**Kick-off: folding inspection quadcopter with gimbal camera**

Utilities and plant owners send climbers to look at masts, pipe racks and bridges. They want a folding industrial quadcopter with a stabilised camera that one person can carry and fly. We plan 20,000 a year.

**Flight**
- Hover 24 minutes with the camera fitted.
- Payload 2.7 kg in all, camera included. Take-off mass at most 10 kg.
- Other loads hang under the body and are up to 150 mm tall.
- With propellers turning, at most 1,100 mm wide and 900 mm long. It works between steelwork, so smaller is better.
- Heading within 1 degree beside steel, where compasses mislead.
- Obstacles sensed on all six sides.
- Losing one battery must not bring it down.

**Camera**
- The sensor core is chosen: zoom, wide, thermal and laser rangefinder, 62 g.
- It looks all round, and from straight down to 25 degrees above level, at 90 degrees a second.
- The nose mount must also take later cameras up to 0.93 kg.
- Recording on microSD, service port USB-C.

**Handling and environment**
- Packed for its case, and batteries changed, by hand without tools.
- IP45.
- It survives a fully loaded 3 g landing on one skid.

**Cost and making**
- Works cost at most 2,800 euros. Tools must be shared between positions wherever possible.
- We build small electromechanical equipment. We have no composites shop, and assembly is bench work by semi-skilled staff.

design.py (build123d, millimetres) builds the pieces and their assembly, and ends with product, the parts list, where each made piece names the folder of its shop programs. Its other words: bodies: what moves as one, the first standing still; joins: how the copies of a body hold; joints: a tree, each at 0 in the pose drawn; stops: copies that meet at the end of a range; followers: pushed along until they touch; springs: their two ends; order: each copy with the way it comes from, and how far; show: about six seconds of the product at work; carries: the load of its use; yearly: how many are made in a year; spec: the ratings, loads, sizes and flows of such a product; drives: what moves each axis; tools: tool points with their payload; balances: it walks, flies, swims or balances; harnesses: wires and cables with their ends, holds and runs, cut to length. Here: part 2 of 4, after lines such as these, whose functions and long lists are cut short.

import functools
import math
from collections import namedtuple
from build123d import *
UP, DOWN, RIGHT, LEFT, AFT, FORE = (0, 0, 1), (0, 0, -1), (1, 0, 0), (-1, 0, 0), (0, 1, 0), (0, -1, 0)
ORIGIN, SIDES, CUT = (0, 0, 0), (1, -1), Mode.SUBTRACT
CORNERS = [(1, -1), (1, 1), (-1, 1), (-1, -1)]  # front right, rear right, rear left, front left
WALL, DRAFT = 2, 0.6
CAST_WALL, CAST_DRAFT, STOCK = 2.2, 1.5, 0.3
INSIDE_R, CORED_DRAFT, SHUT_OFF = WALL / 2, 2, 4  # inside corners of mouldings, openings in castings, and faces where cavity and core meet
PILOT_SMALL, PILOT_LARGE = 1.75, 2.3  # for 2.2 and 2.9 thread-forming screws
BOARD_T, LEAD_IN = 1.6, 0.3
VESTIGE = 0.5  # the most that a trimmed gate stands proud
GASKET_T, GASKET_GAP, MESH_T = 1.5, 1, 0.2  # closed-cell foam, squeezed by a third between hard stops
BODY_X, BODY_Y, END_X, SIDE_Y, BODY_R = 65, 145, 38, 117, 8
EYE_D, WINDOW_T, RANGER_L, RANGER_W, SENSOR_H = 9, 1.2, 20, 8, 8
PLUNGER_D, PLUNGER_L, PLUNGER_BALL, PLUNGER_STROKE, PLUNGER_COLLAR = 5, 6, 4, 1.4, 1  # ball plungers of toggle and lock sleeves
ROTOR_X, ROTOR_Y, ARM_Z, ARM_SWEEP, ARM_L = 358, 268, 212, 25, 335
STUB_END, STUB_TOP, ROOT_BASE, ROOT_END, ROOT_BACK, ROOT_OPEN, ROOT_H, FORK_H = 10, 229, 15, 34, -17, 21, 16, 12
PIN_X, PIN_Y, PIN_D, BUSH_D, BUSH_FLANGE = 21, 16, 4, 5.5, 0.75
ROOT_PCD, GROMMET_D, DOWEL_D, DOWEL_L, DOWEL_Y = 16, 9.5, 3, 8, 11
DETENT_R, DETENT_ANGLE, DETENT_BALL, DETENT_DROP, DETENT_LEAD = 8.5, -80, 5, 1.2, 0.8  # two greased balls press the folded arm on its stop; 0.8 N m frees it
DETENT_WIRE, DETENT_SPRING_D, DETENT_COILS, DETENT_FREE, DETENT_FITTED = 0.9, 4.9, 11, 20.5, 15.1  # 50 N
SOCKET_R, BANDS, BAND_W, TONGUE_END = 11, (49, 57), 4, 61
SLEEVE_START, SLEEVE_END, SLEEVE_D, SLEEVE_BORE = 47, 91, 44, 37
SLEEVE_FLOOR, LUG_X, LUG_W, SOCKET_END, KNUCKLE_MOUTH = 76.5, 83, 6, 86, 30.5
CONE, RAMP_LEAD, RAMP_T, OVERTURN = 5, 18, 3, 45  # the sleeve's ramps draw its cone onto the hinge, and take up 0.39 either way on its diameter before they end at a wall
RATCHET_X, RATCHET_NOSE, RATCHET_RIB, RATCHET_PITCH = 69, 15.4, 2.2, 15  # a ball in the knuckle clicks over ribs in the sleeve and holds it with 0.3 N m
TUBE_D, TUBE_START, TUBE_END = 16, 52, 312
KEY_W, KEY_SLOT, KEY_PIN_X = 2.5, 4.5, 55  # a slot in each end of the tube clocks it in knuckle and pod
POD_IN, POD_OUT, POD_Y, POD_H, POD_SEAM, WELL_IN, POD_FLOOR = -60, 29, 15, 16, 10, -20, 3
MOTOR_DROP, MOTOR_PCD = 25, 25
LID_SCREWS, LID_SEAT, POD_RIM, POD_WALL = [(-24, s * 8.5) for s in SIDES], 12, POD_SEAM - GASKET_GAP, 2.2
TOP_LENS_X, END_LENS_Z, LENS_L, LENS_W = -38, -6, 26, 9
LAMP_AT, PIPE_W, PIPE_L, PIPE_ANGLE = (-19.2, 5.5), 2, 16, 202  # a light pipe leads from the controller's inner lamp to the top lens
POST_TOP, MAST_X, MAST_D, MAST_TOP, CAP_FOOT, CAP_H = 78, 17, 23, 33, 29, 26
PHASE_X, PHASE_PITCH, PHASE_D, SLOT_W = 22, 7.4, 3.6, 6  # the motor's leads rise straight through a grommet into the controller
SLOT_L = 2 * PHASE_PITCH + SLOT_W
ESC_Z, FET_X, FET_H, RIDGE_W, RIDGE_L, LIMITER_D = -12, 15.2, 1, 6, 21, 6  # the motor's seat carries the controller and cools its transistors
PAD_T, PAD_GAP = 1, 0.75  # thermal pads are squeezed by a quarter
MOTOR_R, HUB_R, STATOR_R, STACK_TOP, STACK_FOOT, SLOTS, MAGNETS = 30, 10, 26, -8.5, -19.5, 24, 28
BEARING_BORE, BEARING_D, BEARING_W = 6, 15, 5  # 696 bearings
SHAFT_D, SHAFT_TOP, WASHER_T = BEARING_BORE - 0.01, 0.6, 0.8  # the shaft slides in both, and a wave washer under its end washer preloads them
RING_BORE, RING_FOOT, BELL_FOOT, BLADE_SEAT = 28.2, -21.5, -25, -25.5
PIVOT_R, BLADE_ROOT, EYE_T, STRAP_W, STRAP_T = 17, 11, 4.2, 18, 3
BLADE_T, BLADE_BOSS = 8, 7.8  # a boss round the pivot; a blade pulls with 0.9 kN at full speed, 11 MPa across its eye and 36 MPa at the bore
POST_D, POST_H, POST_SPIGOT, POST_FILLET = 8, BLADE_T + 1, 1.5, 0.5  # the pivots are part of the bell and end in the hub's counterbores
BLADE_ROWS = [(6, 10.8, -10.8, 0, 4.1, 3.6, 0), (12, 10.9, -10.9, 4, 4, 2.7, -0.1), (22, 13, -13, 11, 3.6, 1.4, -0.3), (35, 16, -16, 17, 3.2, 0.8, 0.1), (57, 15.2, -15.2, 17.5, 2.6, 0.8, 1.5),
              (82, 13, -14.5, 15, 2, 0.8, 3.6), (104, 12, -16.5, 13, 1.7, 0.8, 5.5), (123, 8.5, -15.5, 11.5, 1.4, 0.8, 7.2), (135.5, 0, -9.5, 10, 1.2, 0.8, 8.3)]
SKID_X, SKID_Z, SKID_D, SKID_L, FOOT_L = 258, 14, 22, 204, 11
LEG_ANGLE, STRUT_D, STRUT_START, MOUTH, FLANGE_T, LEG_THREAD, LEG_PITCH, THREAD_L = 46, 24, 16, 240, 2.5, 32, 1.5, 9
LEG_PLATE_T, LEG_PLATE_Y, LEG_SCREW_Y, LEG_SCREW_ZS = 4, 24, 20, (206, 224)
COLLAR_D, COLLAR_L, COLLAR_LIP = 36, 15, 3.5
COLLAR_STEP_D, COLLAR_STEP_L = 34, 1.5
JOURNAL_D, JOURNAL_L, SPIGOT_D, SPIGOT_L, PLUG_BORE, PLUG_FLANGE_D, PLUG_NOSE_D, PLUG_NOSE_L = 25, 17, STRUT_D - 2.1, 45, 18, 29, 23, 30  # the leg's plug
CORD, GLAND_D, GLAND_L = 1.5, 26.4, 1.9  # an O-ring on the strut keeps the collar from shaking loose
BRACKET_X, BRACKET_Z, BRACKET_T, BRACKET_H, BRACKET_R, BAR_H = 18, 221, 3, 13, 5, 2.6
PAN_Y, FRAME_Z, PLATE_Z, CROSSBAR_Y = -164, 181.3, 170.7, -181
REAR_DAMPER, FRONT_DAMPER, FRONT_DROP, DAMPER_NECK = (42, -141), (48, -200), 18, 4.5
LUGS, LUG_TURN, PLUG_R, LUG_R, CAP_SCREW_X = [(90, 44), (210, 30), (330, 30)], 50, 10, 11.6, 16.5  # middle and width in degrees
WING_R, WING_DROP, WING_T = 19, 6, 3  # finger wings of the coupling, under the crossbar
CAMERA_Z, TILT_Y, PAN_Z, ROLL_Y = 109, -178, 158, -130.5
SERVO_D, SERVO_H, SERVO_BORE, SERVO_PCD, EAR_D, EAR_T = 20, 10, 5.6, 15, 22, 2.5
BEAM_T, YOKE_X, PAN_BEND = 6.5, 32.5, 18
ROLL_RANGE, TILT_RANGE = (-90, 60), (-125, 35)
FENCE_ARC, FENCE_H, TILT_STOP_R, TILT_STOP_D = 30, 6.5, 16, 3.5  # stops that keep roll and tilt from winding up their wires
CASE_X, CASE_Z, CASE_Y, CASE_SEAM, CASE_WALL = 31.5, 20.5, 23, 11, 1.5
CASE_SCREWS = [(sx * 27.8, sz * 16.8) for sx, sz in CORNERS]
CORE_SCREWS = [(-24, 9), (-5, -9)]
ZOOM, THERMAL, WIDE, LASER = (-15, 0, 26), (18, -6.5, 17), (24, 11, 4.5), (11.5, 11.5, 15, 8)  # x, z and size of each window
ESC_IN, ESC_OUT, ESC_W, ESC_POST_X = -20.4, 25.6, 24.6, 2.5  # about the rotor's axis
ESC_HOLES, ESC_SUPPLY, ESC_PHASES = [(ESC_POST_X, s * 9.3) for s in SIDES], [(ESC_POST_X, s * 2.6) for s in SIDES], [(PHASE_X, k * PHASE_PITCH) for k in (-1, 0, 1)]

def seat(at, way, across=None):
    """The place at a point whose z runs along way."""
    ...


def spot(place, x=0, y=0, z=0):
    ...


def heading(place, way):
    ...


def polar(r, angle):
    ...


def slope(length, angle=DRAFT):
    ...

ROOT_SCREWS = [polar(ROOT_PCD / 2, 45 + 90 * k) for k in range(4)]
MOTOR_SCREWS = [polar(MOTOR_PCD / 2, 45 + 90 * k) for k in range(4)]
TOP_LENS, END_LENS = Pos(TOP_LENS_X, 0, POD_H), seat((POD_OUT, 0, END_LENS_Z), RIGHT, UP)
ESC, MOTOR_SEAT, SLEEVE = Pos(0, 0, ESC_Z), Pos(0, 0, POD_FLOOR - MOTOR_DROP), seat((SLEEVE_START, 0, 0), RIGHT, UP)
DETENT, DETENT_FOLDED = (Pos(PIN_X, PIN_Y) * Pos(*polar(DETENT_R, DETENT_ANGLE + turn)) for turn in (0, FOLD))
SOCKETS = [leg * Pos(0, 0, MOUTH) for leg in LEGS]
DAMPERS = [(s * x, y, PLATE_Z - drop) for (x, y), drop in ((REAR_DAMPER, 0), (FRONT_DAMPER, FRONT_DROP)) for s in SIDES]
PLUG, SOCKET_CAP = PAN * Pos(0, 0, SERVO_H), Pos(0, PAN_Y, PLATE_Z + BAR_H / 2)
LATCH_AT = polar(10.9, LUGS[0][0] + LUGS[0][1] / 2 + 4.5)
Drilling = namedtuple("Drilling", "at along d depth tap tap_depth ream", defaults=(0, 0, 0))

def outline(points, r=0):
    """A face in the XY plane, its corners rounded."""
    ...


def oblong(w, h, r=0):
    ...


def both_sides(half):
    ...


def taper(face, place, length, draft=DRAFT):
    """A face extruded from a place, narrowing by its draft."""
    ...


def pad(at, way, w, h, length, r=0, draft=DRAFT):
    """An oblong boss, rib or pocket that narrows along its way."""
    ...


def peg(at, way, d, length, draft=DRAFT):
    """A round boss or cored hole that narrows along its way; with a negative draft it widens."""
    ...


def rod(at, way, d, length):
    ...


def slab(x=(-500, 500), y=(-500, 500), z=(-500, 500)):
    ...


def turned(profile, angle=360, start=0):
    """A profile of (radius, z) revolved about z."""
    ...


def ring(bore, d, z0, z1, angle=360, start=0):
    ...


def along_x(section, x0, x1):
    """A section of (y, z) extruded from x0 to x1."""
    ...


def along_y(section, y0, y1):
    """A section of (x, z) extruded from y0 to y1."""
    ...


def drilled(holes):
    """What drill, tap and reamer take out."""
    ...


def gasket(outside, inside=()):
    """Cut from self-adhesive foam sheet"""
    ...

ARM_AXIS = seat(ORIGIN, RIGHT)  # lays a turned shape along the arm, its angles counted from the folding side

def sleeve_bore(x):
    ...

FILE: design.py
def bands(root):
    """Two raised bands on which the sleeve's tapered bore wedges"""
    return [point for x in BANDS for point in ((root, x), (sleeve_bore(x + 0.5) - 0.02, x + 0.5), (sleeve_bore(x + 3.2) - 0.02, x + 3.2), (sleeve_bore(x) - 0.8, x + 3.7), (root, x + BAND_W))]


def fork(half):
    """A section of (y, z), the same above and below."""
    return half + [(y, -z) for y, z in reversed(half)]


FORK_Y, FORK_R, GROOVE_D = 3.5, 5, 8  # where the milled lands of the fork end, and the detent's grooves in them
GROOVE_X, GROOVE_Y, GROOVE_Z = spot(DETENT_FOLDED, -DETENT_BALL / 2, DETENT_LEAD, FORK_H + DETENT_DROP - GROOVE_D / 2)
ROOT_WALL = [(ROOT_BASE + 0.2, ROOT_OPEN + 1), (ROOT_BASE + 0.9, ROOT_BACK + 3)]  # the base's inner face as cast
ROOT_HOLES = [Drilling((PIN_X, PIN_Y, ROOT_H - 0.2), DOWN, 3.8, 2 * ROOT_H + 3, ream=PIN_D - 0.02),
              *(Drilling((STUB_END, s * DOWEL_Y, 0), RIGHT, DOWEL_D - 0.2, 7, ream=DOWEL_D + 0.02) for s in SIDES)]


@functools.cache
def cast_arm_root():
    with BuildPart() as channel:
        add(along_x(fork([(ROOT_OPEN + 1, 11.8), (-11.5, 11.1), (-13, 9.6)]), STUB_END, ROOT_END + 2))
        extrude(outline([*ROOT_WALL, (29.6, ROOT_BACK + 3), (30, 0), (ROOT_END + 2, 0), (ROOT_END + 2, ROOT_OPEN + 1)]), amount=ROOT_H, both=True, mode=Mode.INTERSECT)
    with BuildPart() as root:
        add(along_x(fork([(ROOT_OPEN, ROOT_H - 0.3), (0, ROOT_H + 0.2), (ROOT_BACK + 3, ROOT_H - 0.15), (ROOT_BACK, ROOT_H - 3.1)]), STUB_END, ROOT_END + 1))
        extrude(outline([(0, ROOT_OPEN), (ROOT_END - 5, ROOT_OPEN), (ROOT_END - 0.4, ROOT_OPEN - 5), (ROOT_END, 0), (ROOT_END - 0.4, ROOT_BACK + 2), (ROOT_END - 2.4, ROOT_BACK), (0, ROOT_BACK)]),
                amount=ROOT_H + 1, both=True, mode=Mode.INTERSECT)
        add(channel.part, mode=CUT)
        add(ARM_AXIS * turned([(0, ROOT_END - 1), (14, ROOT_END - 1), *bands(14), (0, TONGUE_END + 0.6)], 180, 90))  # the cradle
        add(rod((29, 0.1, 0), RIGHT, 2 * SOCKET_R + 0.25, TONGUE_END), mode=CUT)
        add([peg((STUB_END, 0, 0), RIGHT, GROMMET_D + 0.2, 7, 1), *(peg((STUB_END, *at), RIGHT, 3.5, 7, 1) for at in ROOT_SCREWS)], mode=CUT)
        add([peg((x, 3.5, s * (ROOT_H + 0.5)), (0, 0, -s), 4.4, 1.8, 20) for x in (17, 27) for s in SIDES], mode=CUT)  # dimples
    return root.part


def make_arm_root():
    with BuildPart() as root:
        add(cast_arm_root())
        add(pad((ROOT_BASE, FORK_Y - FORK_R + 15, 0), RIGHT, 30, 2 * FORK_H, ROOT_END, FORK_R, 0), mode=CUT)
        add(rod((ROOT_BASE, 0, 0), RIGHT, 2 * SOCKET_R - 0.2, 2), mode=CUT)  # seat of the screw heads
        add([rod((GROOVE_X, GROOVE_Y, s * GROOVE_Z), RIGHT, GROOVE_D, ROOT_END) for s in SIDES], mode=CUT)
        add(drilled(ROOT_HOLES), mode=CUT)
    return root.part


BARREL_H = FORK_H - BUSH_FLANGE - 0.1
KNUCKLE_HOLES = [Drilling((PIN_X, PIN_Y, BARREL_H), DOWN, 5.3, 2 * BARREL_H + 2, ream=BUSH_D - 0.02), Drilling((SOCKET_END, 0, 0), LEFT, TUBE_D + 0.25, SOCKET_END - TUBE_START),
                 Drilling(spot(DETENT, z=BARREL_H), DOWN, DETENT_BALL + 0.1, 2 * BARREL_H + 1), Drilling((KEY_PIN_X, SOCKET_R, 0), FORE, KEY_W - 0.2, 4.5, ream=KEY_W - 0.02),
                 Drilling((RATCHET_X, 0, RATCHET_NOSE - PLUNGER_COLLAR), DOWN, PLUNGER_D - 0.2, 8, ream=PLUNGER_D - 0.03)]
RAMP = math.degrees(math.atan(RAMP_LEAD / (2 * math.pi * (SOCKET_R + 1.5))))


def knuckle_bore():
    return ARM_AXIS * turned([(0, KNUCKLE_MOUTH - 1), (6.6, KNUCKLE_MOUTH - 1), (7.7, SOCKET_END), (0, SOCKET_END)])


@functools.cache
def cast_knuckle():
    mouth, face, end = KNUCKLE_MOUTH, LUG_X - SLEEVE_START + 0.06, SOCKET_END - SLEEVE_START - 0.2
    web = outline([(PIN_X, PIN_Y - 4.6), (mouth + 1, 8.5), (44, 8), (44, 12.5), (PIN_X + 8, ROOT_OPEN), (PIN_X, ROOT_OPEN)])
    lug = outline([(-LUG_W / 2, face - slope(LUG_W / 2, RAMP)), (LUG_W / 2, face + slope(LUG_W / 2, RAMP)), (LUG_W / 2, end), (-LUG_W / 2, end)], 0.8)
    with BuildPart() as half_bands:
        add(ARM_AXIS * turned([(SOCKET_R - 2, BANDS[0]), *bands(SOCKET_R - 1), (SOCKET_R - 2, TONGUE_END)], 174, -87))
        add(along_x([(1, 0), (1.6, 20), (20, 20), (20, -20), (1.6, -20)], 0, SLEEVE_END), mode=Mode.INTERSECT)
    with BuildPart() as knuckle:
        add(ARM_AXIS * turned([(0, mouth - 1), (SOCKET_R - 1, mouth + 0.5), (SOCKET_R, mouth + 1.5), (SOCKET_R, SOCKET_END - 0.6), (SOCKET_R - 0.6, SOCKET_END), (0, SOCKET_END)], start=180))
        add(half_bands.part)
        with BuildPart():
            add([taper(web, Location(), 8, CAST_DRAFT), peg((PIN_X, PIN_Y, 0), UP, 9.9, BARREL_H, CAST_DRAFT)])
            add(Pos(PIN_X, PIN_Y) * Rot(Z=DETENT_ANGLE) * pad((DETENT_R - 2.6, 0, 0), UP, 13.4, 8.2, BARREL_H, 3.7, CAST_DRAFT))  # the detent's boss
            add([peg((30, 14.6, 8), DOWN, 6.4, 6.5, 4), *(peg(at, DOWN, 4.6, BARREL_H, 2) for at in ((PIN_X, PIN_Y, BARREL_H), spot(DETENT, z=BARREL_H)))], mode=CUT)
            mirror(about=Plane.XY)
        add([SLEEVE * Rot(Z=turn) * taper(lug, seat((9, 0, 0), RIGHT), 4.8, DRAFT) for turn in (0, 180)])  # bayonet lugs
        add(peg((RATCHET_X, 0, RATCHET_NOSE - PLUNGER_COLLAR), DOWN, PLUNGER_D + 3, 6, -3))  # the ratchet's boss
        add(knuckle_bore(), mode=CUT)
    return knuckle.part


def make_knuckle():
    with BuildPart() as knuckle:
        add(cast_knuckle())
        add(drilled(KNUCKLE_HOLES), mode=CUT)
    return knuckle.part


def make_detent_spring():
    return tube(DETENT_SPRING_D - 2 * DETENT_WIRE, DETENT_SPRING_D, DETENT_FITTED)


SLEEVE_PARTING, SLEEVE_CAP_R, SLEEVE_CAP_BORE = 7, 17.5, TUBE_D - 0.4


def helical(low, high, start, end, inner=SOCKET_R):
    """A band beside each of the sleeve's two ramps, between two heights over it and two angles from the locked lug."""
    foot = LUG_X - SLEEVE_START + RAMP_LEAD * start / 360
    section = Face(Wire.make_polygon([(r, 0, foot + z) for r, z in ((inner, low), (SLEEVE_D / 2, low), (SLEEVE_D / 2, high), (inner, high))]))
    band = Solid.sweep(section, Edge.make_helix(RAMP_LEAD, RAMP_LEAD * (end - start) / 360, SOCKET_R, (0, 0, foot)), is_frenet=True)
    return [Rot(Z=start + turn) * band for turn in (0, 180)]


def make_lock_sleeve():
    r, length, floor, cone_end = SLEEVE_D / 2, SLEEVE_END - SLEEVE_START, SLEEVE_FLOOR - SLEEVE_START, TONGUE_END + 2.5 - SLEEVE_START
    throat, half_lug = sleeve_bore(SLEEVE_START + cone_end), math.degrees(math.asin(LUG_W / 2 / SOCKET_R))
    with BuildPart() as above:  # the lugs' room over the ramps, which ends at a wall
        add([*helical(0, 12, -85, OVERTURN + half_lug), pad((0, 0, length), DOWN, LUG_W + 1.2, 2 * r, length - floor + 1)])
        add(peg((0, 0, length), DOWN, 2 * SLEEVE_CAP_R - 1.8, length - floor + 1), mode=Mode.INTERSECT)
    with BuildPart() as below:  # the ramps are cored out to an even shelf
        add(helical(-12, -RAMP_T, -85, 85))
        add(peg((0, 0, cone_end), UP, 2 * throat - 0.4, length), mode=Mode.INTERSECT)
    with BuildPart() as sleeve:
        add(turned([(sleeve_bore(SLEEVE_START + 0.6), 0.6), (SLEEVE_BORE / 2 + 0.5, 0), (r - 2, 0), (r - 1.8, SLEEVE_PARTING - 1.5), (r, SLEEVE_PARTING), (r - 0.4, length - 6), (r - 3.5, length),
                    (SLEEVE_CAP_R + 0.1, length), (SLEEVE_CAP_R + 0.03, length - WALL), (SOCKET_R + 0.28, length - WALL), (SOCKET_R + 0.15, floor), (throat - slope(floor - cone_end), floor), (throat, cone_end)]))
        add([above.part, below.part], mode=CUT)
        for k in range(-5, OVERTURN // RATCHET_PITCH + 1):  # the ratchet's ribs
            angle = (k + 0.5) * RATCHET_PITCH
            rib = peg((throat, 0, cone_end + 0.5), UP, RATCHET_RIB, LUG_X - SLEEVE_START + RAMP_LEAD * angle / 360 - RAMP_T / 2 - cone_end, -DRAFT)
            add([Rot(Z=angle + turn) * rib for turn in (0, 180)])
        flute = peg((r + 0.3, 0, length), DOWN, 3.6, length - SLEEVE_PARTING - 2)
        add([Rot(Z=45 + 90 * group + 13 * k) * flute for group in range(4) for k in (-1, 0, 1)], mode=CUT)
    return sleeve.part


def make_sleeve_cap():
    """Keeps dirt out of the bayonet; it grips the tube, so that the undone sleeve stays where it is put."""
    with BuildPart() as cap:
        add(ring(SLEEVE_CAP_BORE, 2 * SLEEVE_CAP_R, 0, WALL))
    return cap.part


def make_grommet():
    """Lines the cable's way through chassis and arm root"""
    with BuildPart() as grommet:
        add(turned([(4.3, -1.2), (6, -1.2), (6, 0), (GROMMET_D / 2 + 0.2, 0), (GROMMET_D / 2 + 0.2, 9), (4.3, 9.6), (3.8, 9.6), (3.8, -0.7)]))
    return grommet.part


def make_knuckle_grommet():
    """Lines the mouth over which the cable bends as the arm folds"""
    with BuildPart() as grommet:
        add(turned([(6.2, -0.9), (7.1, -0.9), (7.1, 0), (6.8, 0), (6.9, 6), (6.5, 6.5), (5.8, 6.5), (5.8, -0.3)]))
    return grommet.part


SEAL_D, SEAL_BORE, SEAL_T = TUBE_D - 1.2, 6, 2


def make_cable_seal():
    """Grips the cable and shuts the tube's end in the pod"""
    with BuildPart() as seal:
        add(ring(SEAL_BORE, SEAL_D, 0, SEAL_T))
    return seal.part


# Motor pods

def pod_plan():
    return outline(fork([(POD_IN, 12.5), (POD_IN + 3.5, 16), (POD_OUT - 4, 16), (POD_OUT, 12)]))


def pod_room():
    wide = 2 * (POD_Y - POD_WALL)
    return [pad(((x + POD_OUT - POD_WALL) / 2, 0, POD_SEAM), DOWN, POD_OUT - POD_WALL - x, wide, POD_SEAM - floor, 3) for x, floor in ((POD_IN + 3, WALL - POD_H), (WELL_IN + WALL, POD_FLOOR - MOTOR_DROP))]


def lead_slot(z, depth, more=0, draft=0):
    return pad((PHASE_X, 0, z), DOWN, SLOT_W + more, SLOT_L + more, depth, (SLOT_W + more) / 2 - 0.1, draft)


def lens_hole(place):
    return [place * pad(ORIGIN, DOWN, LENS_L + 0.1, LENS_W + 0.1, 0.8, 2, 0), place * pad(ORIGIN, DOWN, LENS_L - 3, LENS_W - 3, 3, 1, 0)]


def make_pod():
    flank = lambda z: (POD_Y - slope(abs(z), 1), z)
    with BuildPart() as well:
        add(along_x(both_sides([flank(0), flank(-MOTOR_DROP)]), WELL_IN, POD_OUT))
        add(pad((WELL_IN + 30, 0, 0), DOWN, 60, 2 * POD_Y + 3, MOTOR_DROP, 7, 1), mode=Mode.INTERSECT)
    with BuildPart() as pod:
        add(along_x(both_sides([flank(POD_RIM), flank(0), flank(2 - POD_H), (POD_Y - 2, -POD_H)]), POD_IN, POD_OUT))
        add(well.part)
        extrude(pod_plan(), amount=MOTOR_DROP + 1, both=True, mode=Mode.INTERSECT)
        add([pad(((POD_IN + POD_OUT) / 2 - 1, 0, 0), way, POD_OUT - POD_IN - 9, 2 * POD_Y + 1.2, high, 0, 1) for way, high in ((UP, 7), (DOWN, 12))])  # raised side panels
        add(pod_room(), mode=CUT)
        # cross walls that the tube is bonded in, the key for its slot and the bosses of the lid
        end = TUBE_END - ARM_L
        add([pad((x, 0, 1.5 - POD_H), UP, thick, 2 * POD_Y - 3, POD_H - 1.5 + POD_RIM) for x, thick in (((POD_IN + end) / 2, 2.6), (end - 0.8, 3.8))])
        add([pad((x, y * 1.08, 1.5 - POD_H), UP, 5.6, 7.6, POD_H - 1.5 + POD_SEAM, 1) for x, y in LID_SCREWS])
        add([peg((*at, POD_SEAM), DOWN, PILOT_SMALL, 5.2) for at in LID_SCREWS], mode=CUT)
        with BuildPart(mode=CUT):
            add(rod((POD_IN, 0, 0), RIGHT, TUBE_D + 0.15, end - POD_IN))
            add([pad((end, s * (TUBE_D / 2 + 1), 0), LEFT, 4, KEY_W, 3, 0, 1) for s in SIDES], mode=CUT)
        add([rod((end, 0, 0), RIGHT, TUBE_D - 2, 2), *lens_hole(END_LENS), lead_slot(POD_FLOOR - MOTOR_DROP, POD_FLOOR)], mode=CUT)
        with BuildSketch(Plane.XY.offset(-MOTOR_DROP)):
            Circle(5.5)
            with Locations(*MOTOR_SCREWS):
                Circle(LIMITER_D / 2 + 0.1)
        extrude(amount=POD_FLOOR, mode=CUT)
    return pod.part


def make_pod_gasket():
    rim = pod_plan() & oblong(4 * POD_IN, 2 * POD_Y - 0.4)
    return gasket(rim.faces(), [Pos((POD_IN + 3 + POD_OUT - POD_WALL) / 2, 0) * oblong(POD_OUT - POD_WALL - POD_IN - 3, 2 * (POD_Y - POD_WALL), 3)])


ESC_RISE = ESC_Z - MOTOR_SEAT.position.Z
RIDGE_H = ESC_RISE - FET_H - PAD_GAP
SEAT_HOLES = [Drilling((*at, ESC_RISE), DOWN, 1.6, 6.5, 2, 5) for at in ESC_HOLES]


@functools.cache
def cast_motor_seat():
    """Bonded on the pod's floor, which it seals. Its four feet reach the motor, so that the screws clamp only metal and the controller's heat leaves by the motor's base"""
    with BuildPart() as plate:
        add(pad((1, 0, 0), UP, 2 * FET_X + RIDGE_W - 1.8, ESC_W - 0.2, CAST_WALL, 1.5, 3))
        add([peg((*at, 0), DOWN, LIMITER_D, POD_FLOOR, CAST_DRAFT) for at in MOTOR_SCREWS])
        add([peg((*at, ESC_RISE), DOWN, 4.4, ESC_RISE - 1, -CAST_DRAFT) for at in ESC_HOLES])
        add(pad((FET_X, 0, 1), UP, RIDGE_W, RIDGE_L, RIDGE_H - 1, 1, CAST_DRAFT))
        add([pad((FET_X, 0, 0), UP, 2.4, RIDGE_L - 4, RIDGE_H - CAST_WALL, 0.8, 3), peg(ORIGIN, UP, 10, 0.8, 30)], mode=CUT)
        add([peg((*at, CAST_WALL), DOWN, 3.5, CAST_WALL + POD_FLOOR, CAST_DRAFT) for at in MOTOR_SCREWS], mode=CUT)
    return plate.part


def make_motor_seat():
    with BuildPart() as plate:
        add(cast_motor_seat())
        add(drilled(SEAT_HOLES), mode=CUT)
    return plate.part


def make_lead_grommet():
    """Seals the motor's three leads in the slot through pod and motor base"""
    with BuildPart() as grommet:
        add([lead_slot(0.8, 0.8, 1.2), lead_slot(0, POD_FLOOR + 2.4, 0.4)])
        with Locations(*ESC_PHASES):
            Hole(PHASE_D / 2)
    return grommet.part


def pod_lid(tower, hollow):
    """The pod's bevelled lid with its lamp window, under an aerial's tower."""
    with BuildPart() as lid:
        add(along_x(both_sides([(POD_Y - 0.2, POD_SEAM), (POD_Y - 0.2, POD_SEAM + 1.4), (POD_Y - 5, POD_H)]), POD_IN, POD_OUT))
        add(taper(pod_plan(), Pos(0, 0, POD_SEAM), POD_H, 1), mode=Mode.INTERSECT)
        add([pad((-6, 0, POD_SEAM + 2), UP, 30, 26, 7, 4, 8), tower])
        add(along_x([(POD_Y, POD_SEAM + 1), (POD_Y, POD_H), (-POD_Y, POD_H), (-POD_Y, POD_SEAM + 1), (5.2 - POD_Y, POD_H - 0.4), (POD_Y - 5.2, POD_H - 0.4)], -21.8, -21.1), mode=CUT)  # cross seam
        with BuildPart(mode=CUT):
            add(pad(((POD_IN + POD_OUT) / 2, 0, POD_SEAM), UP, POD_OUT - POD_IN - 2 * POD_WALL, 2 * (POD_Y - POD_WALL), POD_H - WALL - POD_SEAM, 4, 35))
            add([peg((*at, POD_SEAM), UP, 7, 6, -2) for at in LID_SCREWS], mode=CUT)
        add([pad((-3, 0, POD_SEAM), UP, 19, 19, 7, 2, 5), hollow], mode=CUT)
        for x, y in LID_SCREWS:
            add([peg((x, y, LID_SEAT), UP, 4.6, 8, -1), rod((x, y, POD_SEAM), UP, 2.5, 3)], mode=CUT)
        add([pad((x, s * (POD_Y - 3.1), POD_SEAM + 2.5), DOWN, 8, 1.6, 5, 0, 2) for x in (-50, 8) for s in SIDES])  # locating lips
        add(lens_hole(TOP_LENS), mode=CUT)
    return lid.part


def post(wall=0):
    """The front aerial's post: rows of height, inner face, outer face and width."""
    rows = [(POD_SEAM + (not wall) * 2, 0, POD_OUT - 0.1, 22), (28, 8, POD_OUT - 0.3, 18), (POST_TOP - 2, 13, POD_OUT - 0.9, 14)] + [(POST_TOP, 14.5, POD_OUT - 2.4, 11)] * (not wall)
    return Solid.make_loft([(Pos((x0 + x1) / 2, 0, z) * oblong(x1 - x0 - 2 * wall, w - 2 * wall, 4 - wall)).outer_wire() for z, x0, x1, w in rows], ruled=True)


def make_aerial_post():
    return pod_lid(post(), post(WALL))


def make_aerial_mast():
    tower = peg((MAST_X, 0, MAST_TOP), DOWN, MAST_D, MAST_TOP - POD_SEAM - 2, -DRAFT)
    hollow = Pos(MAST_X, 0, 0) * turned([(0, POD_SEAM), (9.6, POD_SEAM), (9.3, MAST_TOP - WALL), (4, MAST_TOP - WALL), (4, MAST_TOP), (0, MAST_TOP)])
    return pod_lid(tower, hollow)


def make_aerial_cap():
    """Holds the satellite aerial down on its mast."""
    skirt = MAST_TOP - CAP_FOOT
    with BuildPart() as cap:
        add(turned([(MAST_D / 2 + 0.15, 0), (13.4, 0), (13.6, skirt), (17, skirt), (17.2, 0), (19, 0), (18.9, 5), (18, 6), (13.6, 6), (11.5, CAP_H - 1.5), (10, CAP_H), (8.1, CAP_H), (8.1, CAP_H - 2),
                    (9.6, CAP_H - 2), (MAST_D / 2 + 0.05, skirt)]))
        add([Rot(Z=90 * k) * pad((20.5, 0, 0), UP, 5, 2.6, 5, 0.8, 1) for k in range(4)])
    return cap.part


def make_pod_lens():
    with BuildPart() as lens:
        with BuildSketch(Plane.XY.offset(-0.8)):
            with Locations((-VESTIGE / 2, 0)):  # short at its gate, so that the vestige clears the rebate
                RectangleRounded(LENS_L - VESTIGE, LENS_W, 2)
        extrude(amount=1.8)
        chamfer(lens.edges().group_by(Axis.Z)[-1], 0.6)
    return lens.part


def make_light_pipe():
    """Two facets turn the light over the pod's cross wall and up into the lens"""
    half, foot, top = PIPE_W / 2, ESC_Z + BOARD_T + 1.3, POD_H - WALL
    with BuildPart() as pipe:
        add(along_y([(-half, foot), (half, foot), (half, top - PIPE_W), (PIPE_L - PIPE_W, top - PIPE_W), (PIPE_L, top), (half, top), (-half, top - PIPE_W)], -half, half))
    return pipe.part


# Rotor motors and propellers

BASE_HOLES = [Drilling((*at, 0), DOWN, 2.5, 11, 3, 10) for at in MOTOR_SCREWS]
BASE_T, VENT_ARC = 2.4, 36
SEAT_D, SHOULDER_D = BEARING_D - 0.01, 13  # N7 seats of the bearings' outer rings, and the shoulder between them


def motor_base(stock):
    """With stock the casting, without it the turned piece."""
    hub, bore, lead = HUB_R - 0.02 + stock, SEAT_D / 2 - stock, 0.3 * (not stock)
    upper = [(SHOULDER_D / 2, -BEARING_W + stock), (bore - stock / 2, -BEARING_W + stock), (bore, -0.3), (bore + lead + stock / 30, 0)]
    lower = [(r, STACK_FOOT - z) for r, z in reversed(upper)]
    with BuildPart() as base:
        add(turned([*upper, (MOTOR_R - 2.2, 0), (MOTOR_R - 0.1, -2), (MOTOR_R, -7.4), (MOTOR_R - 1.8, -7.4), (MOTOR_R - 2, -3.4), (MOTOR_R - 3, -BASE_T), (HUB_R + 2, -BASE_T), (HUB_R + 1, -3.4),
                    (HUB_R + 0.8, STACK_TOP), (hub + stock, STACK_TOP), (hub, STACK_FOOT + 0.3), (hub - lead - stock / 30, STACK_FOOT), *lower, (SHOULDER_D / 2 - 0.15, STACK_FOOT / 2)]))
        add([Pos(*at) * Rot(Z=45 + 90 * k) * pad((0.4, 0, -2), DOWN, 4.8, 6, -STACK_TOP - 2.5, 1.5, CAST_DRAFT) for k, at in enumerate(MOTOR_SCREWS)])
        add(lead_slot(0, BASE_T + 0.5, draft=CORED_DRAFT), mode=CUT)
        vent = ring(42, 49, -1, 0, VENT_ARC, -VENT_ARC).faces().sort_by(Axis.Z)[-1]
        add([taper(vent, Rot(Z=start) * seat(ORIGIN, DOWN), BASE_T + 0.5, CORED_DRAFT) for start in (52, 96, 140, 184, 228, 272)], mode=CUT)  # cooling slots
    return base.part


def make_motor_base():
    with BuildPart() as base:
        add(motor_base(0))
        add(drilled(BASE_HOLES), mode=CUT)
    return base.part


def make_base_mesh():
    """Keeps a 1 mm wire out of the cooling slots, and leaves the motor's leads free"""
    with BuildPart() as mesh:
        add(ring(40, 52, -BASE_T - MESH_T, -BASE_T, 264, 48))
    return mesh.part


POST_END, POST_R = BLADE_SEAT - POST_H - POST_SPIGOT, (POST_D - 0.04) / 2
BELL_HOLES = [Drilling((s * PIVOT_R, 0, POST_END), UP, 2.5, 11, 3, 9.5) for s in SIDES]
BELL_BORE, SPIGOT_TOP, BOSS_FOOT, BELL_PARTING = SHAFT_D - 0.03, STACK_FOOT - 0.3, BELL_FOOT - 1.5, RING_FOOT - 1.8


def motor_bell(stock):
    """With its magnet ring and hub it is balanced to G6.3, by putty inside the rim."""
    spigot, floor = RING_BORE - 0.03 + stock, BELL_FOOT + 3
    with BuildPart() as pivot:
        add(peg((0, 0, BLADE_SEAT), UP, 16, 2, -10))
        if stock:
            add(peg((0, 0, POST_END), UP, POST_D + 2 * stock, BLADE_SEAT - POST_END, -2))
        else:
            add(rod((0, 0, POST_END), UP, 2 * POST_R, BLADE_SEAT - POST_END))
            fillet(pivot.edges().filter_by(GeomType.CIRCLE).group_by(SortBy.RADIUS)[0].sort_by(Axis.Z)[-1], POST_FILLET)
    with BuildPart() as bell:
        add(turned([(0, STACK_FOOT), (4.2, STACK_FOOT), (4.4, STACK_FOOT - 0.6), (6.3, STACK_FOOT - 0.6), (7, floor), (25.4, floor), (26, SPIGOT_TOP), (spigot - 0.3 * (not stock) - stock / 10, SPIGOT_TOP),
                    (spigot, SPIGOT_TOP - 0.3), (spigot, RING_FOOT + stock), (MOTOR_R, RING_FOOT + stock), (MOTOR_R, BELL_PARTING), (MOTOR_R - 3, BELL_FOOT), (5.3, BELL_FOOT), (5.1, BOSS_FOOT), (0, BOSS_FOOT)]))
        add([Pos(s * PIVOT_R, 0) * pivot.part for s in SIDES])
        with BuildSketch(Plane.XY.offset(BELL_PARTING)):  # air windows between the spokes, widening both ways from the parting
            with Locations(*[Rot(Z=angle) * Pos(17, 0) for angle in (48, 90, 132, 228, 270, 312)]):
                RectangleRounded(13, 6.5, 2.5)
        extrude(amount=BELL_PARTING - BLADE_SEAT, both=True, taper=-CORED_DRAFT, mode=CUT)
        add(peg((0, 0, STACK_FOOT), DOWN, 5.2, 7, 2) if stock else rod((0, 0, STACK_FOOT), DOWN, BELL_BORE, 7), mode=CUT)
    return bell.part


def make_motor_bell():
    with BuildPart() as bell:
        add(motor_bell(0))
        add(drilled(BELL_HOLES), mode=CUT)
    return bell.part


SHAFT_FOOT = BLADE_SEAT - POST_H - STRAP_T
SHAFT_HOLE = Drilling((0, 0, SHAFT_TOP), DOWN, 2.5, 8.5, 3, 7)


def make_motor_shaft():
    with BuildPart() as shaft:
        add(rod((0, 0, SHAFT_FOOT), UP, SHAFT_D, SHAFT_TOP - SHAFT_FOOT))
        chamfer(shaft.edges().filter_by(GeomType.CIRCLE), 0.4)
        add(drilled([SHAFT_HOLE]), mode=CUT)
    return shaft.part


@functools.cache
def cast_blade_hub():
    """A strap that ties the ends of the bell's two pivots; four pips stop the blades when they lie together."""
    with BuildPart() as hub:
        with BuildSketch():
            RectangleRounded(2 * PIVOT_R + STRAP_W, STRAP_W, 7)
        extrude(amount=-STRAP_T)
        add([peg((sx * (PIVOT_R - BLADE_ROOT - 1.5), sy * 6, 0), UP, 3, 5, 1) for sx, sy in CORNERS])
        add([peg((s * PIVOT_R, 0, 0), DOWN, 3.4, STRAP_T, 1) for s in SIDES], mode=CUT)
        Hole(BEARING_BORE / 2 + 0.2)
    return hub.part


def make_blade_hub():
    with BuildPart() as hub:
        add(cast_blade_hub())
        add([rod((s * PIVOT_R, 0, 0), DOWN, POST_D, POST_SPIGOT) for s in SIDES], mode=CUT)
    return hub.part


def blade_section(x, lead, trail, pitch, thick, land, z):
    at = lambda y, up: (x, y, z + slope(y, pitch) + up)
    middle, camber = (lead + trail) / 2, (thick / 2 - 0.3 * land) * (pitch > 5)
    return Wire([Edge.make_line(at(lead, -land / 2), at(lead, land / 2)), Edge.make_three_point_arc(at(lead, land / 2), at(middle, thick / 2 + camber), at(trail, land / 2)),
                 Edge.make_line(at(trail, land / 2), at(trail, -land / 2)), Edge.make_three_point_arc(at(trail, -land / 2), at(middle, -thick / 2 + camber), at(lead, -land / 2))])

@functools.cache
def make_blade_ccw():
    """Blades are paired by their moment about the pivot."""
    with BuildPart() as blade:
        with BuildSketch():
            Circle(BLADE_ROOT)
            with Locations((4, 0)):
                Rectangle(8, 2 * BLADE_ROOT)
        extrude(amount=EYE_T / 2, both=True)
        add(turned(fork([(0, BLADE_T / 2), (BLADE_BOSS - 0.2, BLADE_T / 2), (BLADE_BOSS, EYE_T / 2 - 0.5)]), start=180))
        add(Solid.make_loft([blade_section(*row) for row in BLADE_ROWS]))
        Hole(POST_D / 2 + 0.1)
    return blade.part


def make_blade_cw():
    with BuildPart() as blade:
        add(make_blade_ccw())
        mirror(about=Plane.XZ, mode=Mode.REPLACE)
    return blade.part


# Legs

def on_socket(shape):
    """A shape of the fuselage's right side, seen from the leg's socket."""
    return SOCKETS[0].inverse() * shape


SOCKET_HOLES = [Drilling(spot(SOCKETS[0].inverse(), BODY_X, s * LEG_SCREW_Y, z), heading(SOCKETS[0].inverse(), RIGHT), 3.4, LEG_PLATE_T + 0.5) for s in SIDES for z in LEG_SCREW_ZS]
RELIEF_W, RELIEF_D = 3, LEG_THREAD - 2.3


def leg_socket(stock):
    r, end = LEG_THREAD / 2, THREAD_L + RELIEF_W
    neck = [(r + 0.15, 0)] if stock else [(r - 1, 0), (r, 1), (r, THREAD_L), (RELIEF_D / 2, THREAD_L), (RELIEF_D / 2, end)]
    with BuildPart() as plate:
        add(pad((1.5, 0, 60), DOWN, 24, 2 * LEG_PLATE_Y + 1.5, 50, 3, CAST_DRAFT))
        add(on_socket(slab((0, BODY_X + LEG_PLATE_T))), mode=Mode.INTERSECT)
    with BuildPart() as bore:
        add(peg(ORIGIN, UP, JOURNAL_D - 2 * STOCK, 60, 1))
        if not stock:
            add(turned([(0, 0), (JOURNAL_D / 2 + 0.6, 0), (JOURNAL_D / 2, 0.6), (JOURNAL_D / 2, JOURNAL_L + 0.5), (0, JOURNAL_L + 0.5)]))
        add(on_socket(slab((0, BODY_X + LEG_PLATE_T))), mode=CUT)
    with BuildPart() as socket:
        add([turned([(0, 0), *neck, (r + 0.35, end), (r + 0.9, 60), (0, 60)]), plate.part])
        add([on_socket(slab((0, BODY_X))), bore.part], mode=CUT)
    return socket.part


def make_leg_socket():
    with BuildPart() as socket:
        add(leg_socket(0))
        add(drilled(SOCKET_HOLES), mode=CUT)
    return socket.part


KEY_FACE = BODY_X + LEG_PLATE_T + 0.2


def make_leg_plug():
    """Carries the landing's moment, 45 N m at 80 MPa, from the strut into the socket, whose slanted floor keys its nose"""
    r, spigot, bore, nose, end = JOURNAL_D / 2 - 0.04, SPIGOT_D / 2, PLUG_BORE / 2, PLUG_NOSE_D / 2, -FLANGE_T - SPIGOT_L
    with BuildPart() as plug:
        add(turned([(bore, end), (spigot - 0.5, end), (spigot, end + 0.5), (spigot, -FLANGE_T), (PLUG_FLANGE_D / 2, -FLANGE_T), (PLUG_FLANGE_D / 2, 0), (r, 0), (r, JOURNAL_L - 1), (nose, JOURNAL_L),
                    (nose, PLUG_NOSE_L), (bore, PLUG_NOSE_L)]))
        add(on_socket(slab((0, KEY_FACE))), mode=CUT)
    return plug.part


def make_leg_collar():
    r, thread = COLLAR_D / 2, LEG_THREAD / 2
    with BuildPart() as collar:
        add(turned([(STRUT_D / 2 + 0.2, 0), (COLLAR_STEP_D / 2, 0), (COLLAR_STEP_D / 2, COLLAR_STEP_L), (r - 0.5, COLLAR_STEP_L), (r, COLLAR_STEP_L + 0.5), (r, COLLAR_L - 0.5), (r - 0.5, COLLAR_L),
                    (thread, COLLAR_L), (thread, COLLAR_LIP + RELIEF_W), (thread + 0.2, COLLAR_LIP + RELIEF_W),
                    (thread + 0.2, COLLAR_LIP), (GLAND_D / 2, COLLAR_LIP), (GLAND_D / 2, COLLAR_LIP - GLAND_L), (STRUT_D / 2 + 0.2, COLLAR_LIP - GLAND_L)]))
    return collar.part


TEE_L, TEE_D = 42, 27


def make_skid_tee():
    spigot, across, r, end = STRUT_D / 2 - 1.03, seat(ORIGIN, AFT), TEE_D / 2, TEE_L / 2
    with BuildPart() as tee:
        add(turned([(spigot - 2.4, 0), (STRUT_D / 2 + 0.5, 0), (STRUT_D / 2 + 0.5, STRUT_START), (spigot, STRUT_START), (spigot, STRUT_START + 21.5), (spigot - 0.5, STRUT_START + 22), (spigot - 2, STRUT_START + 22)]))
        add(across * turned(fork([(0, end), (r - 0.2, end), (r + 0.6, end - 0.8), (r + 0.6, end - 2.4), (r, end - 3)]), start=90))  # with a bead at each end
        add([peg(ORIGIN, way, SKID_D + 0.05, TEE_L / 2, -DRAFT) for way in (FORE, AFT)], mode=CUT)
    return tee.part


FERRULE_D, FERRULE_L, FERRULE_FLUTES = 27, 18, 24


def make_strut_ferrule():
    """Keeps the carbon tube from splitting over the tee's spigot."""
    with BuildPart() as ferrule:
        with BuildSketch():
            Circle(FERRULE_D / 2)
            Circle(STRUT_D / 2, mode=CUT)
            with PolarLocations(FERRULE_D / 2 + 0.6, FERRULE_FLUTES):
                Circle(1, mode=CUT)
        extrude(amount=FERRULE_L)
    return ferrule.part


def make_skid_foot():
    with BuildPart() as foot:
        add(ring(SKID_D - 0.6, 2 * SKID_Z, -FOOT_L, 0))
        chamfer(foot.edges().filter_by(GeomType.CIRCLE).group_by(SortBy.RADIUS)[-1], 1)
    return foot.part


def make_skid_plug():
    bore = SKID_D / 2 - 1
    with BuildPart() as plug:
        add(turned([(0, 2), (SKID_D / 2 - 0.5, 2), (SKID_D / 2 + 0.5, 1), (SKID_D / 2 + 0.5, 0), (bore - 0.03, 0), (bore - 0.12, -7.5), (bore - 0.6, -8), (bore - 1.7, -8), (bore - 1.8, 0), (0, 0)]))
    return plug.part


# Gimbal bracket and coupling

def bar(start, end, across=RIGHT, w=3.6, h=BAR_H):
    """A cast bar that is widest along its parting line."""
    start, side, up = Vector(start), Vector(across), Vector(0, 0, h / 2)
    section = [side * (w / 2), side * (w / 2 - 0.15) + up, side * (0.15 - w / 2) + up, side * (-w / 2), side * (0.15 - w / 2) - up, side * (w / 2 - 0.15) - up]
    return Solid.extrude(Face(Wire.make_polygon([start + point for point in section])), Vector(end) - start)


def damper_eyes(rise):
    at = [(x, y, z + rise - BAR_H / 2) for x, y, z in DAMPERS]
    return [rod(point, UP, 9, BAR_H) for point in at], [rod(point, UP, DAMPER_NECK, BAR_H) for point in at]


BRACKET_FACE = Pos(0, -BODY_Y - BRACKET_T, BRACKET_Z) * Rot(X=-DRAFT)
# The slanted bars' ends as (x, y, z)
STRUT = [(BRACKET_X, -BODY_Y - 1.5, BRACKET_Z - 5.5), (FRONT_DAMPER[0] - 1.5, FRONT_DAMPER[1] + 3.2, FRAME_Z - FRONT_DROP)]
PRONG = [(36, PAN_Y - 8, PLATE_Z), (FRONT_DAMPER[0] - 1.5, FRONT_DAMPER[1] + 3.2, PLATE_Z - FRONT_DROP)]


def bracket_plate():
    return pad((0, -BODY_Y, BRACKET_Z), FORE, 2 * BRACKET_X + 12, BRACKET_H, BRACKET_T + 1, BRACKET_R, 0)


def make_gimbal_bracket():
    eyes, holes = damper_eyes(FRAME_Z - PLATE_Z)
    x, y = REAR_DAMPER
    with BuildPart() as bracket:
        add(bracket_plate())
        add(BRACKET_FACE * slab(y=(-5, 0)), mode=CUT)
        for s in SIDES:
            add(bar(*[(s * a, b, c) for a, b, c in STRUT], w=4.4, h=5.4))
            add(bar((s * x, CROSSBAR_Y - 1.5, FRAME_Z), (s * x, y - 3.9, FRAME_Z), h=4))
        add([bar((-x - 1.5, CROSSBAR_Y, FRAME_Z), (x + 1.5, CROSSBAR_Y, FRAME_Z), AFT), bar((-x, y, FRAME_Z), (x, y, FRAME_Z), AFT)])
        add(eyes)
        add(holes + [rod((s * BRACKET_X, -BODY_Y, BRACKET_Z), FORE, 3.4, BRACKET_T + 0.5) for s in SIDES], mode=CUT)
    return bracket.part


PLATE_HOLES = [Drilling(spot(SOCKET_CAP, s * CAP_SCREW_X), DOWN, 1.6, 4.5, 2, 3.6) for s in SIDES]


def cast_damped_plate():
    """Its ring is the coupling's socket: three ledges with a gap for each lug."""
    eyes, holes = damper_eyes(0)
    knee, middle = PRONG[0][0], Pos(0, PAN_Y, PLATE_Z)
    with BuildPart() as plate:
        add(bar((-knee, PAN_Y, PLATE_Z), (knee, PAN_Y, PLATE_Z), AFT, 8))
        for s in SIDES:
            add(bar(*[(s * a, b, c) for a, b, c in PRONG], w=4.2, h=3.6))
            add(bar((s * knee, PRONG[0][1] - 0.5, PLATE_Z), (s * knee, PAN_Y + 4.5, PLATE_Z), w=5))
            add(bar((s * knee, PAN_Y + 2, PLATE_Z), (s * REAR_DAMPER[0], REAR_DAMPER[1], PLATE_Z)))
        add(eyes + [middle * rod((0, 0, -BAR_H / 2), UP, 28, BAR_H)])
        add(holes + [middle * rod((0, 0, -2), UP, 2 * PLUG_R + 0.2, 4)], mode=CUT)
        add([middle * ring(PLUG_R, 2 * LUG_R + 0.4, -2, 2, width + 4, angle + LUG_TURN - width / 2 - 2) for angle, width in LUGS], mode=CUT)
        lead_in = along_x([(-2.5, BAR_H / 2), (0.5, BAR_H / 2 - 0.8), (0.5, BAR_H / 2)], PLUG_R - 1, LUG_R + 0.2)  # draws each lug up against the cushion
        add([middle * Rot(Z=angle + LUG_TURN - width / 2 - 2) * lead_in for angle, width in LUGS], mode=CUT)
    return plate.part


def make_damped_plate():
    with BuildPart() as plate:
        add(cast_damped_plate())
        add(drilled(PLATE_HOLES), mode=CUT)
    return plate.part


LUG_T, CAP_ROOF, CUSHION_D, CUSHION_BORE, CUSHION_T, CUSHION_GAP = 2, 5.5, 18, 11, 2, 1.3
CAP_HOLES = [Drilling((*LATCH_AT, CAP_ROOF + 1.5), DOWN, 2.5, 6, 3, 5)]


def cast_socket_cap():
    """Roof of the coupling, with the stop that the long lug turns against."""
    room = LUG_T + CUSHION_GAP
    with BuildPart() as cap:
        add(turned([(4.05, room), (LUG_R + 0.9, room), (LUG_R + 1, 0), (14.2, 0), (14, CAP_ROOF - 1), (13, CAP_ROOF), (4.05, CAP_ROOF)]))
        add([pad((s * (CAP_SCREW_X - 0.3), 0, 0), UP, 6.4, 6, 2.4, 1.5, 0) for s in SIDES])
        add(peg((*LATCH_AT, CAP_ROOF - 1.5), UP, 5.6, 3, 3))
        add(ring(2 * PLUG_R + 0.5, 2 * LUG_R + 3, 0.4, room, 14, LUGS[0][0] - LUGS[0][1] / 2 - 14.2))
        add([rod((s * CAP_SCREW_X, 0, 0), UP, 2.5, 3) for s in SIDES], mode=CUT)
    return cap.part


def make_socket_cap():
    with BuildPart() as cap:
        add(cast_socket_cap())
        add(drilled(CAP_HOLES), mode=CUT)
    return cap.part


PLUG_H = PLATE_Z + BAR_H / 2 + LUG_T - PAN_Z - SERVO_H
WING_TOP = PLUG_H - LUG_T - BAR_H - 0.2


def make_coupling_plug():
    """Three lugs, one longer, so that it enters one way only; two wings beside the pan motor turn it with 8 N on each"""
    skirt = SERVO_D / 2 + 0.1
    with BuildPart() as wing:
        add(turned([(skirt - 1, WING_TOP), (skirt + 2, WING_TOP), (skirt + 1.8, -WING_DROP), (skirt + 0.2, -WING_DROP), (skirt, 0), (skirt - 1, 0)]))
        add(pad((WING_R, 0, WING_TOP), DOWN, 2 * WING_R, 11, WING_TOP + WING_DROP, 0, CAST_DRAFT), mode=Mode.INTERSECT)
        add(pad(((skirt + 0.5 + WING_R) / 2, 0, WING_TOP), DOWN, WING_R - skirt - 0.5, WING_T, WING_TOP + WING_DROP, 1, CAST_DRAFT))
    with BuildPart() as plug:
        add([Rot(Z=turn) * wing.part for turn in (0, 180)])
        add(turned([(2.85, 0), (PLUG_R - 0.1, 0), (PLUG_R, WING_TOP), (PLUG_R, PLUG_H), (4.55, PLUG_H), (4.55, PLUG_H - 1.2), (4, PLUG_H - 1.2), (3.8, 1), (2.85, 1)]))
        add([ring(2 * PLUG_R - 1, 2 * LUG_R, PLUG_H - LUG_T, PLUG_H, width, angle - width / 2) for angle, width in LUGS])
        for s in SIDES:
            add([pad((s * (SERVO_PCD / 2 + 1.8), 0, PLUG_H), DOWN, 8.2, 4.6, PLUG_H - EAR_T, 2, 2), rod((s * SERVO_PCD / 2, 0, 0), UP, 2.5, EAR_T)], mode=CUT)
    return plug.part


def make_cushion():
    """Sponge that takes the play out of the coupling with 25 N"""
    with BuildPart() as cushion:
        add(ring(CUSHION_BORE, CUSHION_D, 0, CUSHION_T))
    return cushion.part


def make_damper():
    """A hollow ball with a button at each end, about its middle."""
    gap, neck = (FRAME_Z - PLATE_Z - BAR_H) / 2, DAMPER_NECK / 2
    half = [(neck, gap), (neck, gap + BAR_H), (neck + 1.25, gap + BAR_H), (neck + 1.25, gap + BAR_H + 0.6), (neck - 0.3, gap + BAR_H + 1.8), (0, gap + BAR_H + 1.8)]
    with BuildPart() as damper:
        with BuildSketch(Plane.XZ):
            with BuildLine():
                ThreePointArc((3, -gap), (4.3, 0), (3, gap))
                Polyline((3, gap), *half, *[(r, -z) for r, z in reversed(half)], (3, -gap))
            make_face()
        revolve(axis=Axis.Z)
        Hole(1)
    return damper.part


# Gimbal

def beam(section, points, r, across):
    """A section swept along straights with round bends; its x lies across their plane."""
    path = Wire.make_polygon(points, close=False)
    path = path.fillet_2d(r, [v for v in path.vertices() if any((Vector(v) - Vector(p)).length < 0.01 for p in points[1:-1])])
    start = Plane(points[0], x_dir=across, z_dir=Vector(points[1]) - Vector(points[0]))
    return Solid.sweep(start.location * outline(section), path)


ROLL_SEAT, ROLL_DROP = ROLL_Y + SERVO_H - PAN_Y, CAMERA_Z - PAN_Z
ROLL_SLOT, TILT_SLOT, SLOT_R, SLOT_SHIFT, CHANNEL_FLOOR = (5, 10.4), (10.4, 6), 2, -2, 1.4  # the wires' ways behind the roll and tilt motors
SERVO_PADS_Y = 5
ACCESS = Pos(0, SERVO_PADS_Y, -BEAM_T)


def slot_liner(slot, length):
    with BuildPart() as liner:
        with BuildSketch():
            RectangleRounded(slot[0] + 0.4, slot[1] + 0.4, SLOT_R + 0.2)
            RectangleRounded(slot[0] - 1, slot[1] - 1, SLOT_R - 0.5, mode=CUT)
        extrude(amount=length)
    return liner.part


def make_roll_grommet():
    return slot_liner(ROLL_SLOT, CHANNEL_FLOOR)


def make_tilt_grommet():
    return slot_liner(TILT_SLOT, EAR_T)


def make_access_plug():
    """Shuts the window through which the leads are soldered to the pan motor"""
    with BuildPart() as plug:
        for more, amount in ((0.4, CHANNEL_FLOOR), (2, -0.8)):
            with BuildSketch():
                RectangleRounded(ROLL_SLOT[0] + more, ROLL_SLOT[1] + more, SLOT_R + more / 2)
            extrude(amount=amount)
    return plug.part


def fence(angle):
    """A stop on a flange of the roll motor, standing beside the motor"""
    bore = SERVO_D / 2 + 0.5
    return turned([(bore - 0.5, -EAR_T), (bore + 2.4, -EAR_T), (bore + 2.4, 0), (bore + 2.2, FENCE_H), (bore + 0.2, FENCE_H), (bore, 0), (bore - 0.5, 0)], FENCE_ARC, angle - FENCE_ARC / 2)


def pan_beam(half, start, end):
    """Runs along the outside of the pan arm; the section is (across, inward)."""
    back = ROLL_SEAT + BEAM_T
    return beam(both_sides(half), [(0, start, 0), (0, back, 0), (0, back, ROLL_DROP - end)], PAN_BEND, RIGHT)


def make_pan_arm():
    """A channel from under the pan motor to behind the roll motor."""
    roll = seat((0, ROLL_SEAT, ROLL_DROP), AFT)
    with BuildPart() as arm:
        add(pan_beam([(4.5, 0), (4.5, BEAM_T - 1), (3.5, BEAM_T - 0.15), (0, BEAM_T)], -6, 6))
        add([rod(ORIGIN, DOWN, EAR_D + 2, EAR_T), roll * rod(ORIGIN, UP, EAR_D, EAR_T)])
        add(pan_beam([(3.6, -0.5), (3.45, 0.9), (2.9, 0.9), (2.6, BEAM_T - CHANNEL_FLOOR)], -4, 4), mode=CUT)
        add([roll * pad((0, SLOT_SHIFT, 0), UP, *ROLL_SLOT, 2, SLOT_R, 0), ACCESS * pad(ORIGIN, UP, *ROLL_SLOT, 2, SLOT_R, 0)], mode=CUT)
        add([seat((0, ROLL_SEAT, ROLL_DROP), FORE) * fence(270 + end - s * FENCE_ARC) for end, s in zip(ROLL_RANGE, SIDES)])
        add([place * rod((s * SERVO_PCD / 2, 0, 0), UP, 2.5, EAR_T) for place in (seat(ORIGIN, DOWN), roll) for s in SIDES], mode=CUT)
    return arm.part


def make_pan_arm_cover():
    with BuildPart() as cover:
        add(pan_beam([(0, -0.15), (3.45, -0.1), (3.35, 0.9), (0, 0.95)], SERVO_D / 2 + 0.3, 3.9))
    return cover.part


YOKE_BACK, YOKE_H, YOKE_BEND, IDLER_D = ROLL_Y - TILT_Y, 10, 8, 3
YOKE_HOLES = [Drilling((0.9 - YOKE_X - BEAM_T, 0, 0), RIGHT, 2.8, BEAM_T + 1, ream=IDLER_D - 0.02)]


def yoke_beam(half, start, end=None):
    """Runs along the outside of the yoke from the motor's side, to the idler's side or only to the roll motor; the section is (up, inward)."""
    x = YOKE_X + BEAM_T
    rest = [(EAR_D / 2 + 0.3, YOKE_BACK, 0)] if end is None else [(-x, YOKE_BACK, 0), (-x, end, 0)]
    return beam(both_sides(half), [(x, start, 0), (x, YOKE_BACK, 0), *rest], YOKE_BEND, DOWN)


def yoke(stock):
    with BuildPart() as frame:
        add(yoke_beam([(YOKE_H / 2, 0), (YOKE_H / 2, BEAM_T - 1), (YOKE_H / 2 - 1, BEAM_T - 0.25), (0, BEAM_T - 0.1)], -7, -7))
        add([seat((s * YOKE_X, 0, 0), (s, 0, 0)) * turned([(0, -2 * stock), (EAR_D / 2, -stock), (EAR_D / 2, EAR_T), (0, EAR_T)]) for s in SIDES])
        add(rod((0, YOKE_BACK, 0), FORE, EAR_D, EAR_T))
        add(yoke_beam([(4.1, -0.5), (3.95, 0.9)], -5.5, -5.5), mode=CUT)
        add(yoke_beam([(3.4, 0.5), (3.1, BEAM_T - 1.5)], -4, 4), mode=CUT)
        add(seat((0, YOKE_BACK, 0), AFT) * fence(90))
        add([rod((YOKE_X + EAR_T, 0, 0), LEFT, 5, EAR_T + 1)], mode=CUT)
        for s in SIDES:
            add([rod((YOKE_X + EAR_T, 0, s * SERVO_PCD / 2), LEFT, 2.5, EAR_T + 1), rod((0, YOKE_BACK, s * SERVO_PCD / 2), FORE, 2.5, EAR_T)], mode=CUT)
    return frame.part


def make_yoke():
    with BuildPart() as frame:
        add(yoke(0))
        add(drilled(YOKE_HOLES), mode=CUT)
    return frame.part


def make_yoke_cover():
    with BuildPart() as cover:
        add(yoke_beam([(0, -0.15), (3.95, -0.1), (3.85, 0.9), (0, 0.95)], -5.4))
    return cover.part


IDLER_X, IDLER_BEARING_D, IDLER_FLANGE = 0.2 - CASE_X, 7, 0.8  # an F683 bearing
CASE_HOLES = [*(Drilling((x, CASE_SEAM, z), FORE, 1.6, 6.5, 2, 5) for x, z in CASE_SCREWS), Drilling((IDLER_X, 0, 0), RIGHT, 6.8, 5, ream=IDLER_BEARING_D + 0.02)]
# Each peg meets the yoke's beam at one end of the tilt
TILT_STOPS = [polar(TILT_STOP_R, end - s * math.degrees(math.asin((YOKE_H + TILT_STOP_D) / 2 / TILT_STOP_R))) for end, s in zip(TILT_RANGE, SIDES)]
BACK_HOLES = [*(Drilling((x, CASE_Y, z), FORE, 2.3, CASE_Y - CASE_SEAM + 0.5) for x, z in CASE_SCREWS), *(Drilling((x, CASE_Y, z), FORE, 2.3, 4.5) for x, z in CORE_SCREWS)]


def case_half(way, depth):
    """A cup from the seam, with a screw boss in each corner."""
    with BuildPart() as half:
        add(pad((0, CASE_SEAM, 0), way, 2 * CASE_X, 2 * CASE_Z, depth, 6, 1))
        chamfer(half.faces().sort_by(Axis(ORIGIN, way))[-1].edges(), 1.2)
        with BuildPart(mode=CUT):
            add(pad((0, CASE_SEAM, 0), way, 2 * (CASE_X - CASE_WALL), 2 * (CASE_Z - CASE_WALL), depth - 2.2, 6 - CASE_WALL, 1))
            add([pad((x + math.copysign(2, x), CASE_SEAM + way[1] * depth, z + math.copysign(2, z)), (0, -way[1], 0), 8.6 + 2 * slope(depth, 1), 8.6 + 2 * slope(depth, 1), depth, 2.8, 1) for x, z in CASE_SCREWS], mode=CUT)
    return half.part


def camera_face(x, z):
    return seat((x, -CASE_Y, z), FORE)


def motor_notch():
    return pad((CASE_X + 1, 10, 0), LEFT, SERVO_D + 20.6, SERVO_D + 0.6, 4, SERVO_D / 2, 0)


@functools.cache
def cast_camera_case():
    with BuildPart() as case:
        add(case_half(FORE, CASE_Y + CASE_SEAM))
        add(pad((4, CASE_SEAM, CASE_Z), FORE, 38, 1.4, CASE_Y + CASE_SEAM - 5, 0, 0).moved(Pos(0, CASE_SEAM, CASE_Z) * Rot(X=1) * Pos(0, -CASE_SEAM, -CASE_Z)))  # raised top panel
        add(pad((IDLER_X + 2.1, 1.5 - CASE_Y, 0), AFT, 2.8, 13, CASE_Y + 4.5, 0, 1))  # idler bearing's seat
        add([peg((-YOKE_X - 3, *at), RIGHT, TILT_STOP_D - 0.1, 5, -CAST_DRAFT) for at in TILT_STOPS])
        add(motor_notch(), mode=CUT)
        for x, z, d in (ZOOM, THERMAL, WIDE):
            add([camera_face(x, z) * rod(ORIGIN, DOWN, d + 0.1, WINDOW_T), camera_face(x, z) * rod(ORIGIN, DOWN, d - 1.5, 2.2)], mode=CUT)
        x, z, w, h = LASER
        add([camera_face(x, z) * pad(ORIGIN, DOWN, w + 0.1, h + 0.1, WINDOW_T, 1, 0), camera_face(x, z) * pad(ORIGIN, DOWN, w - 1.5, h - 1.5, 2.2, 1, 0)], mode=CUT)
    return case.part


def make_camera_case():
    with BuildPart() as case:
        add(cast_camera_case())
        add(drilled(CASE_HOLES), mode=CUT)
    return case.part


TONGUE_X = YOKE_X - SERVO_H - EAR_T / 2
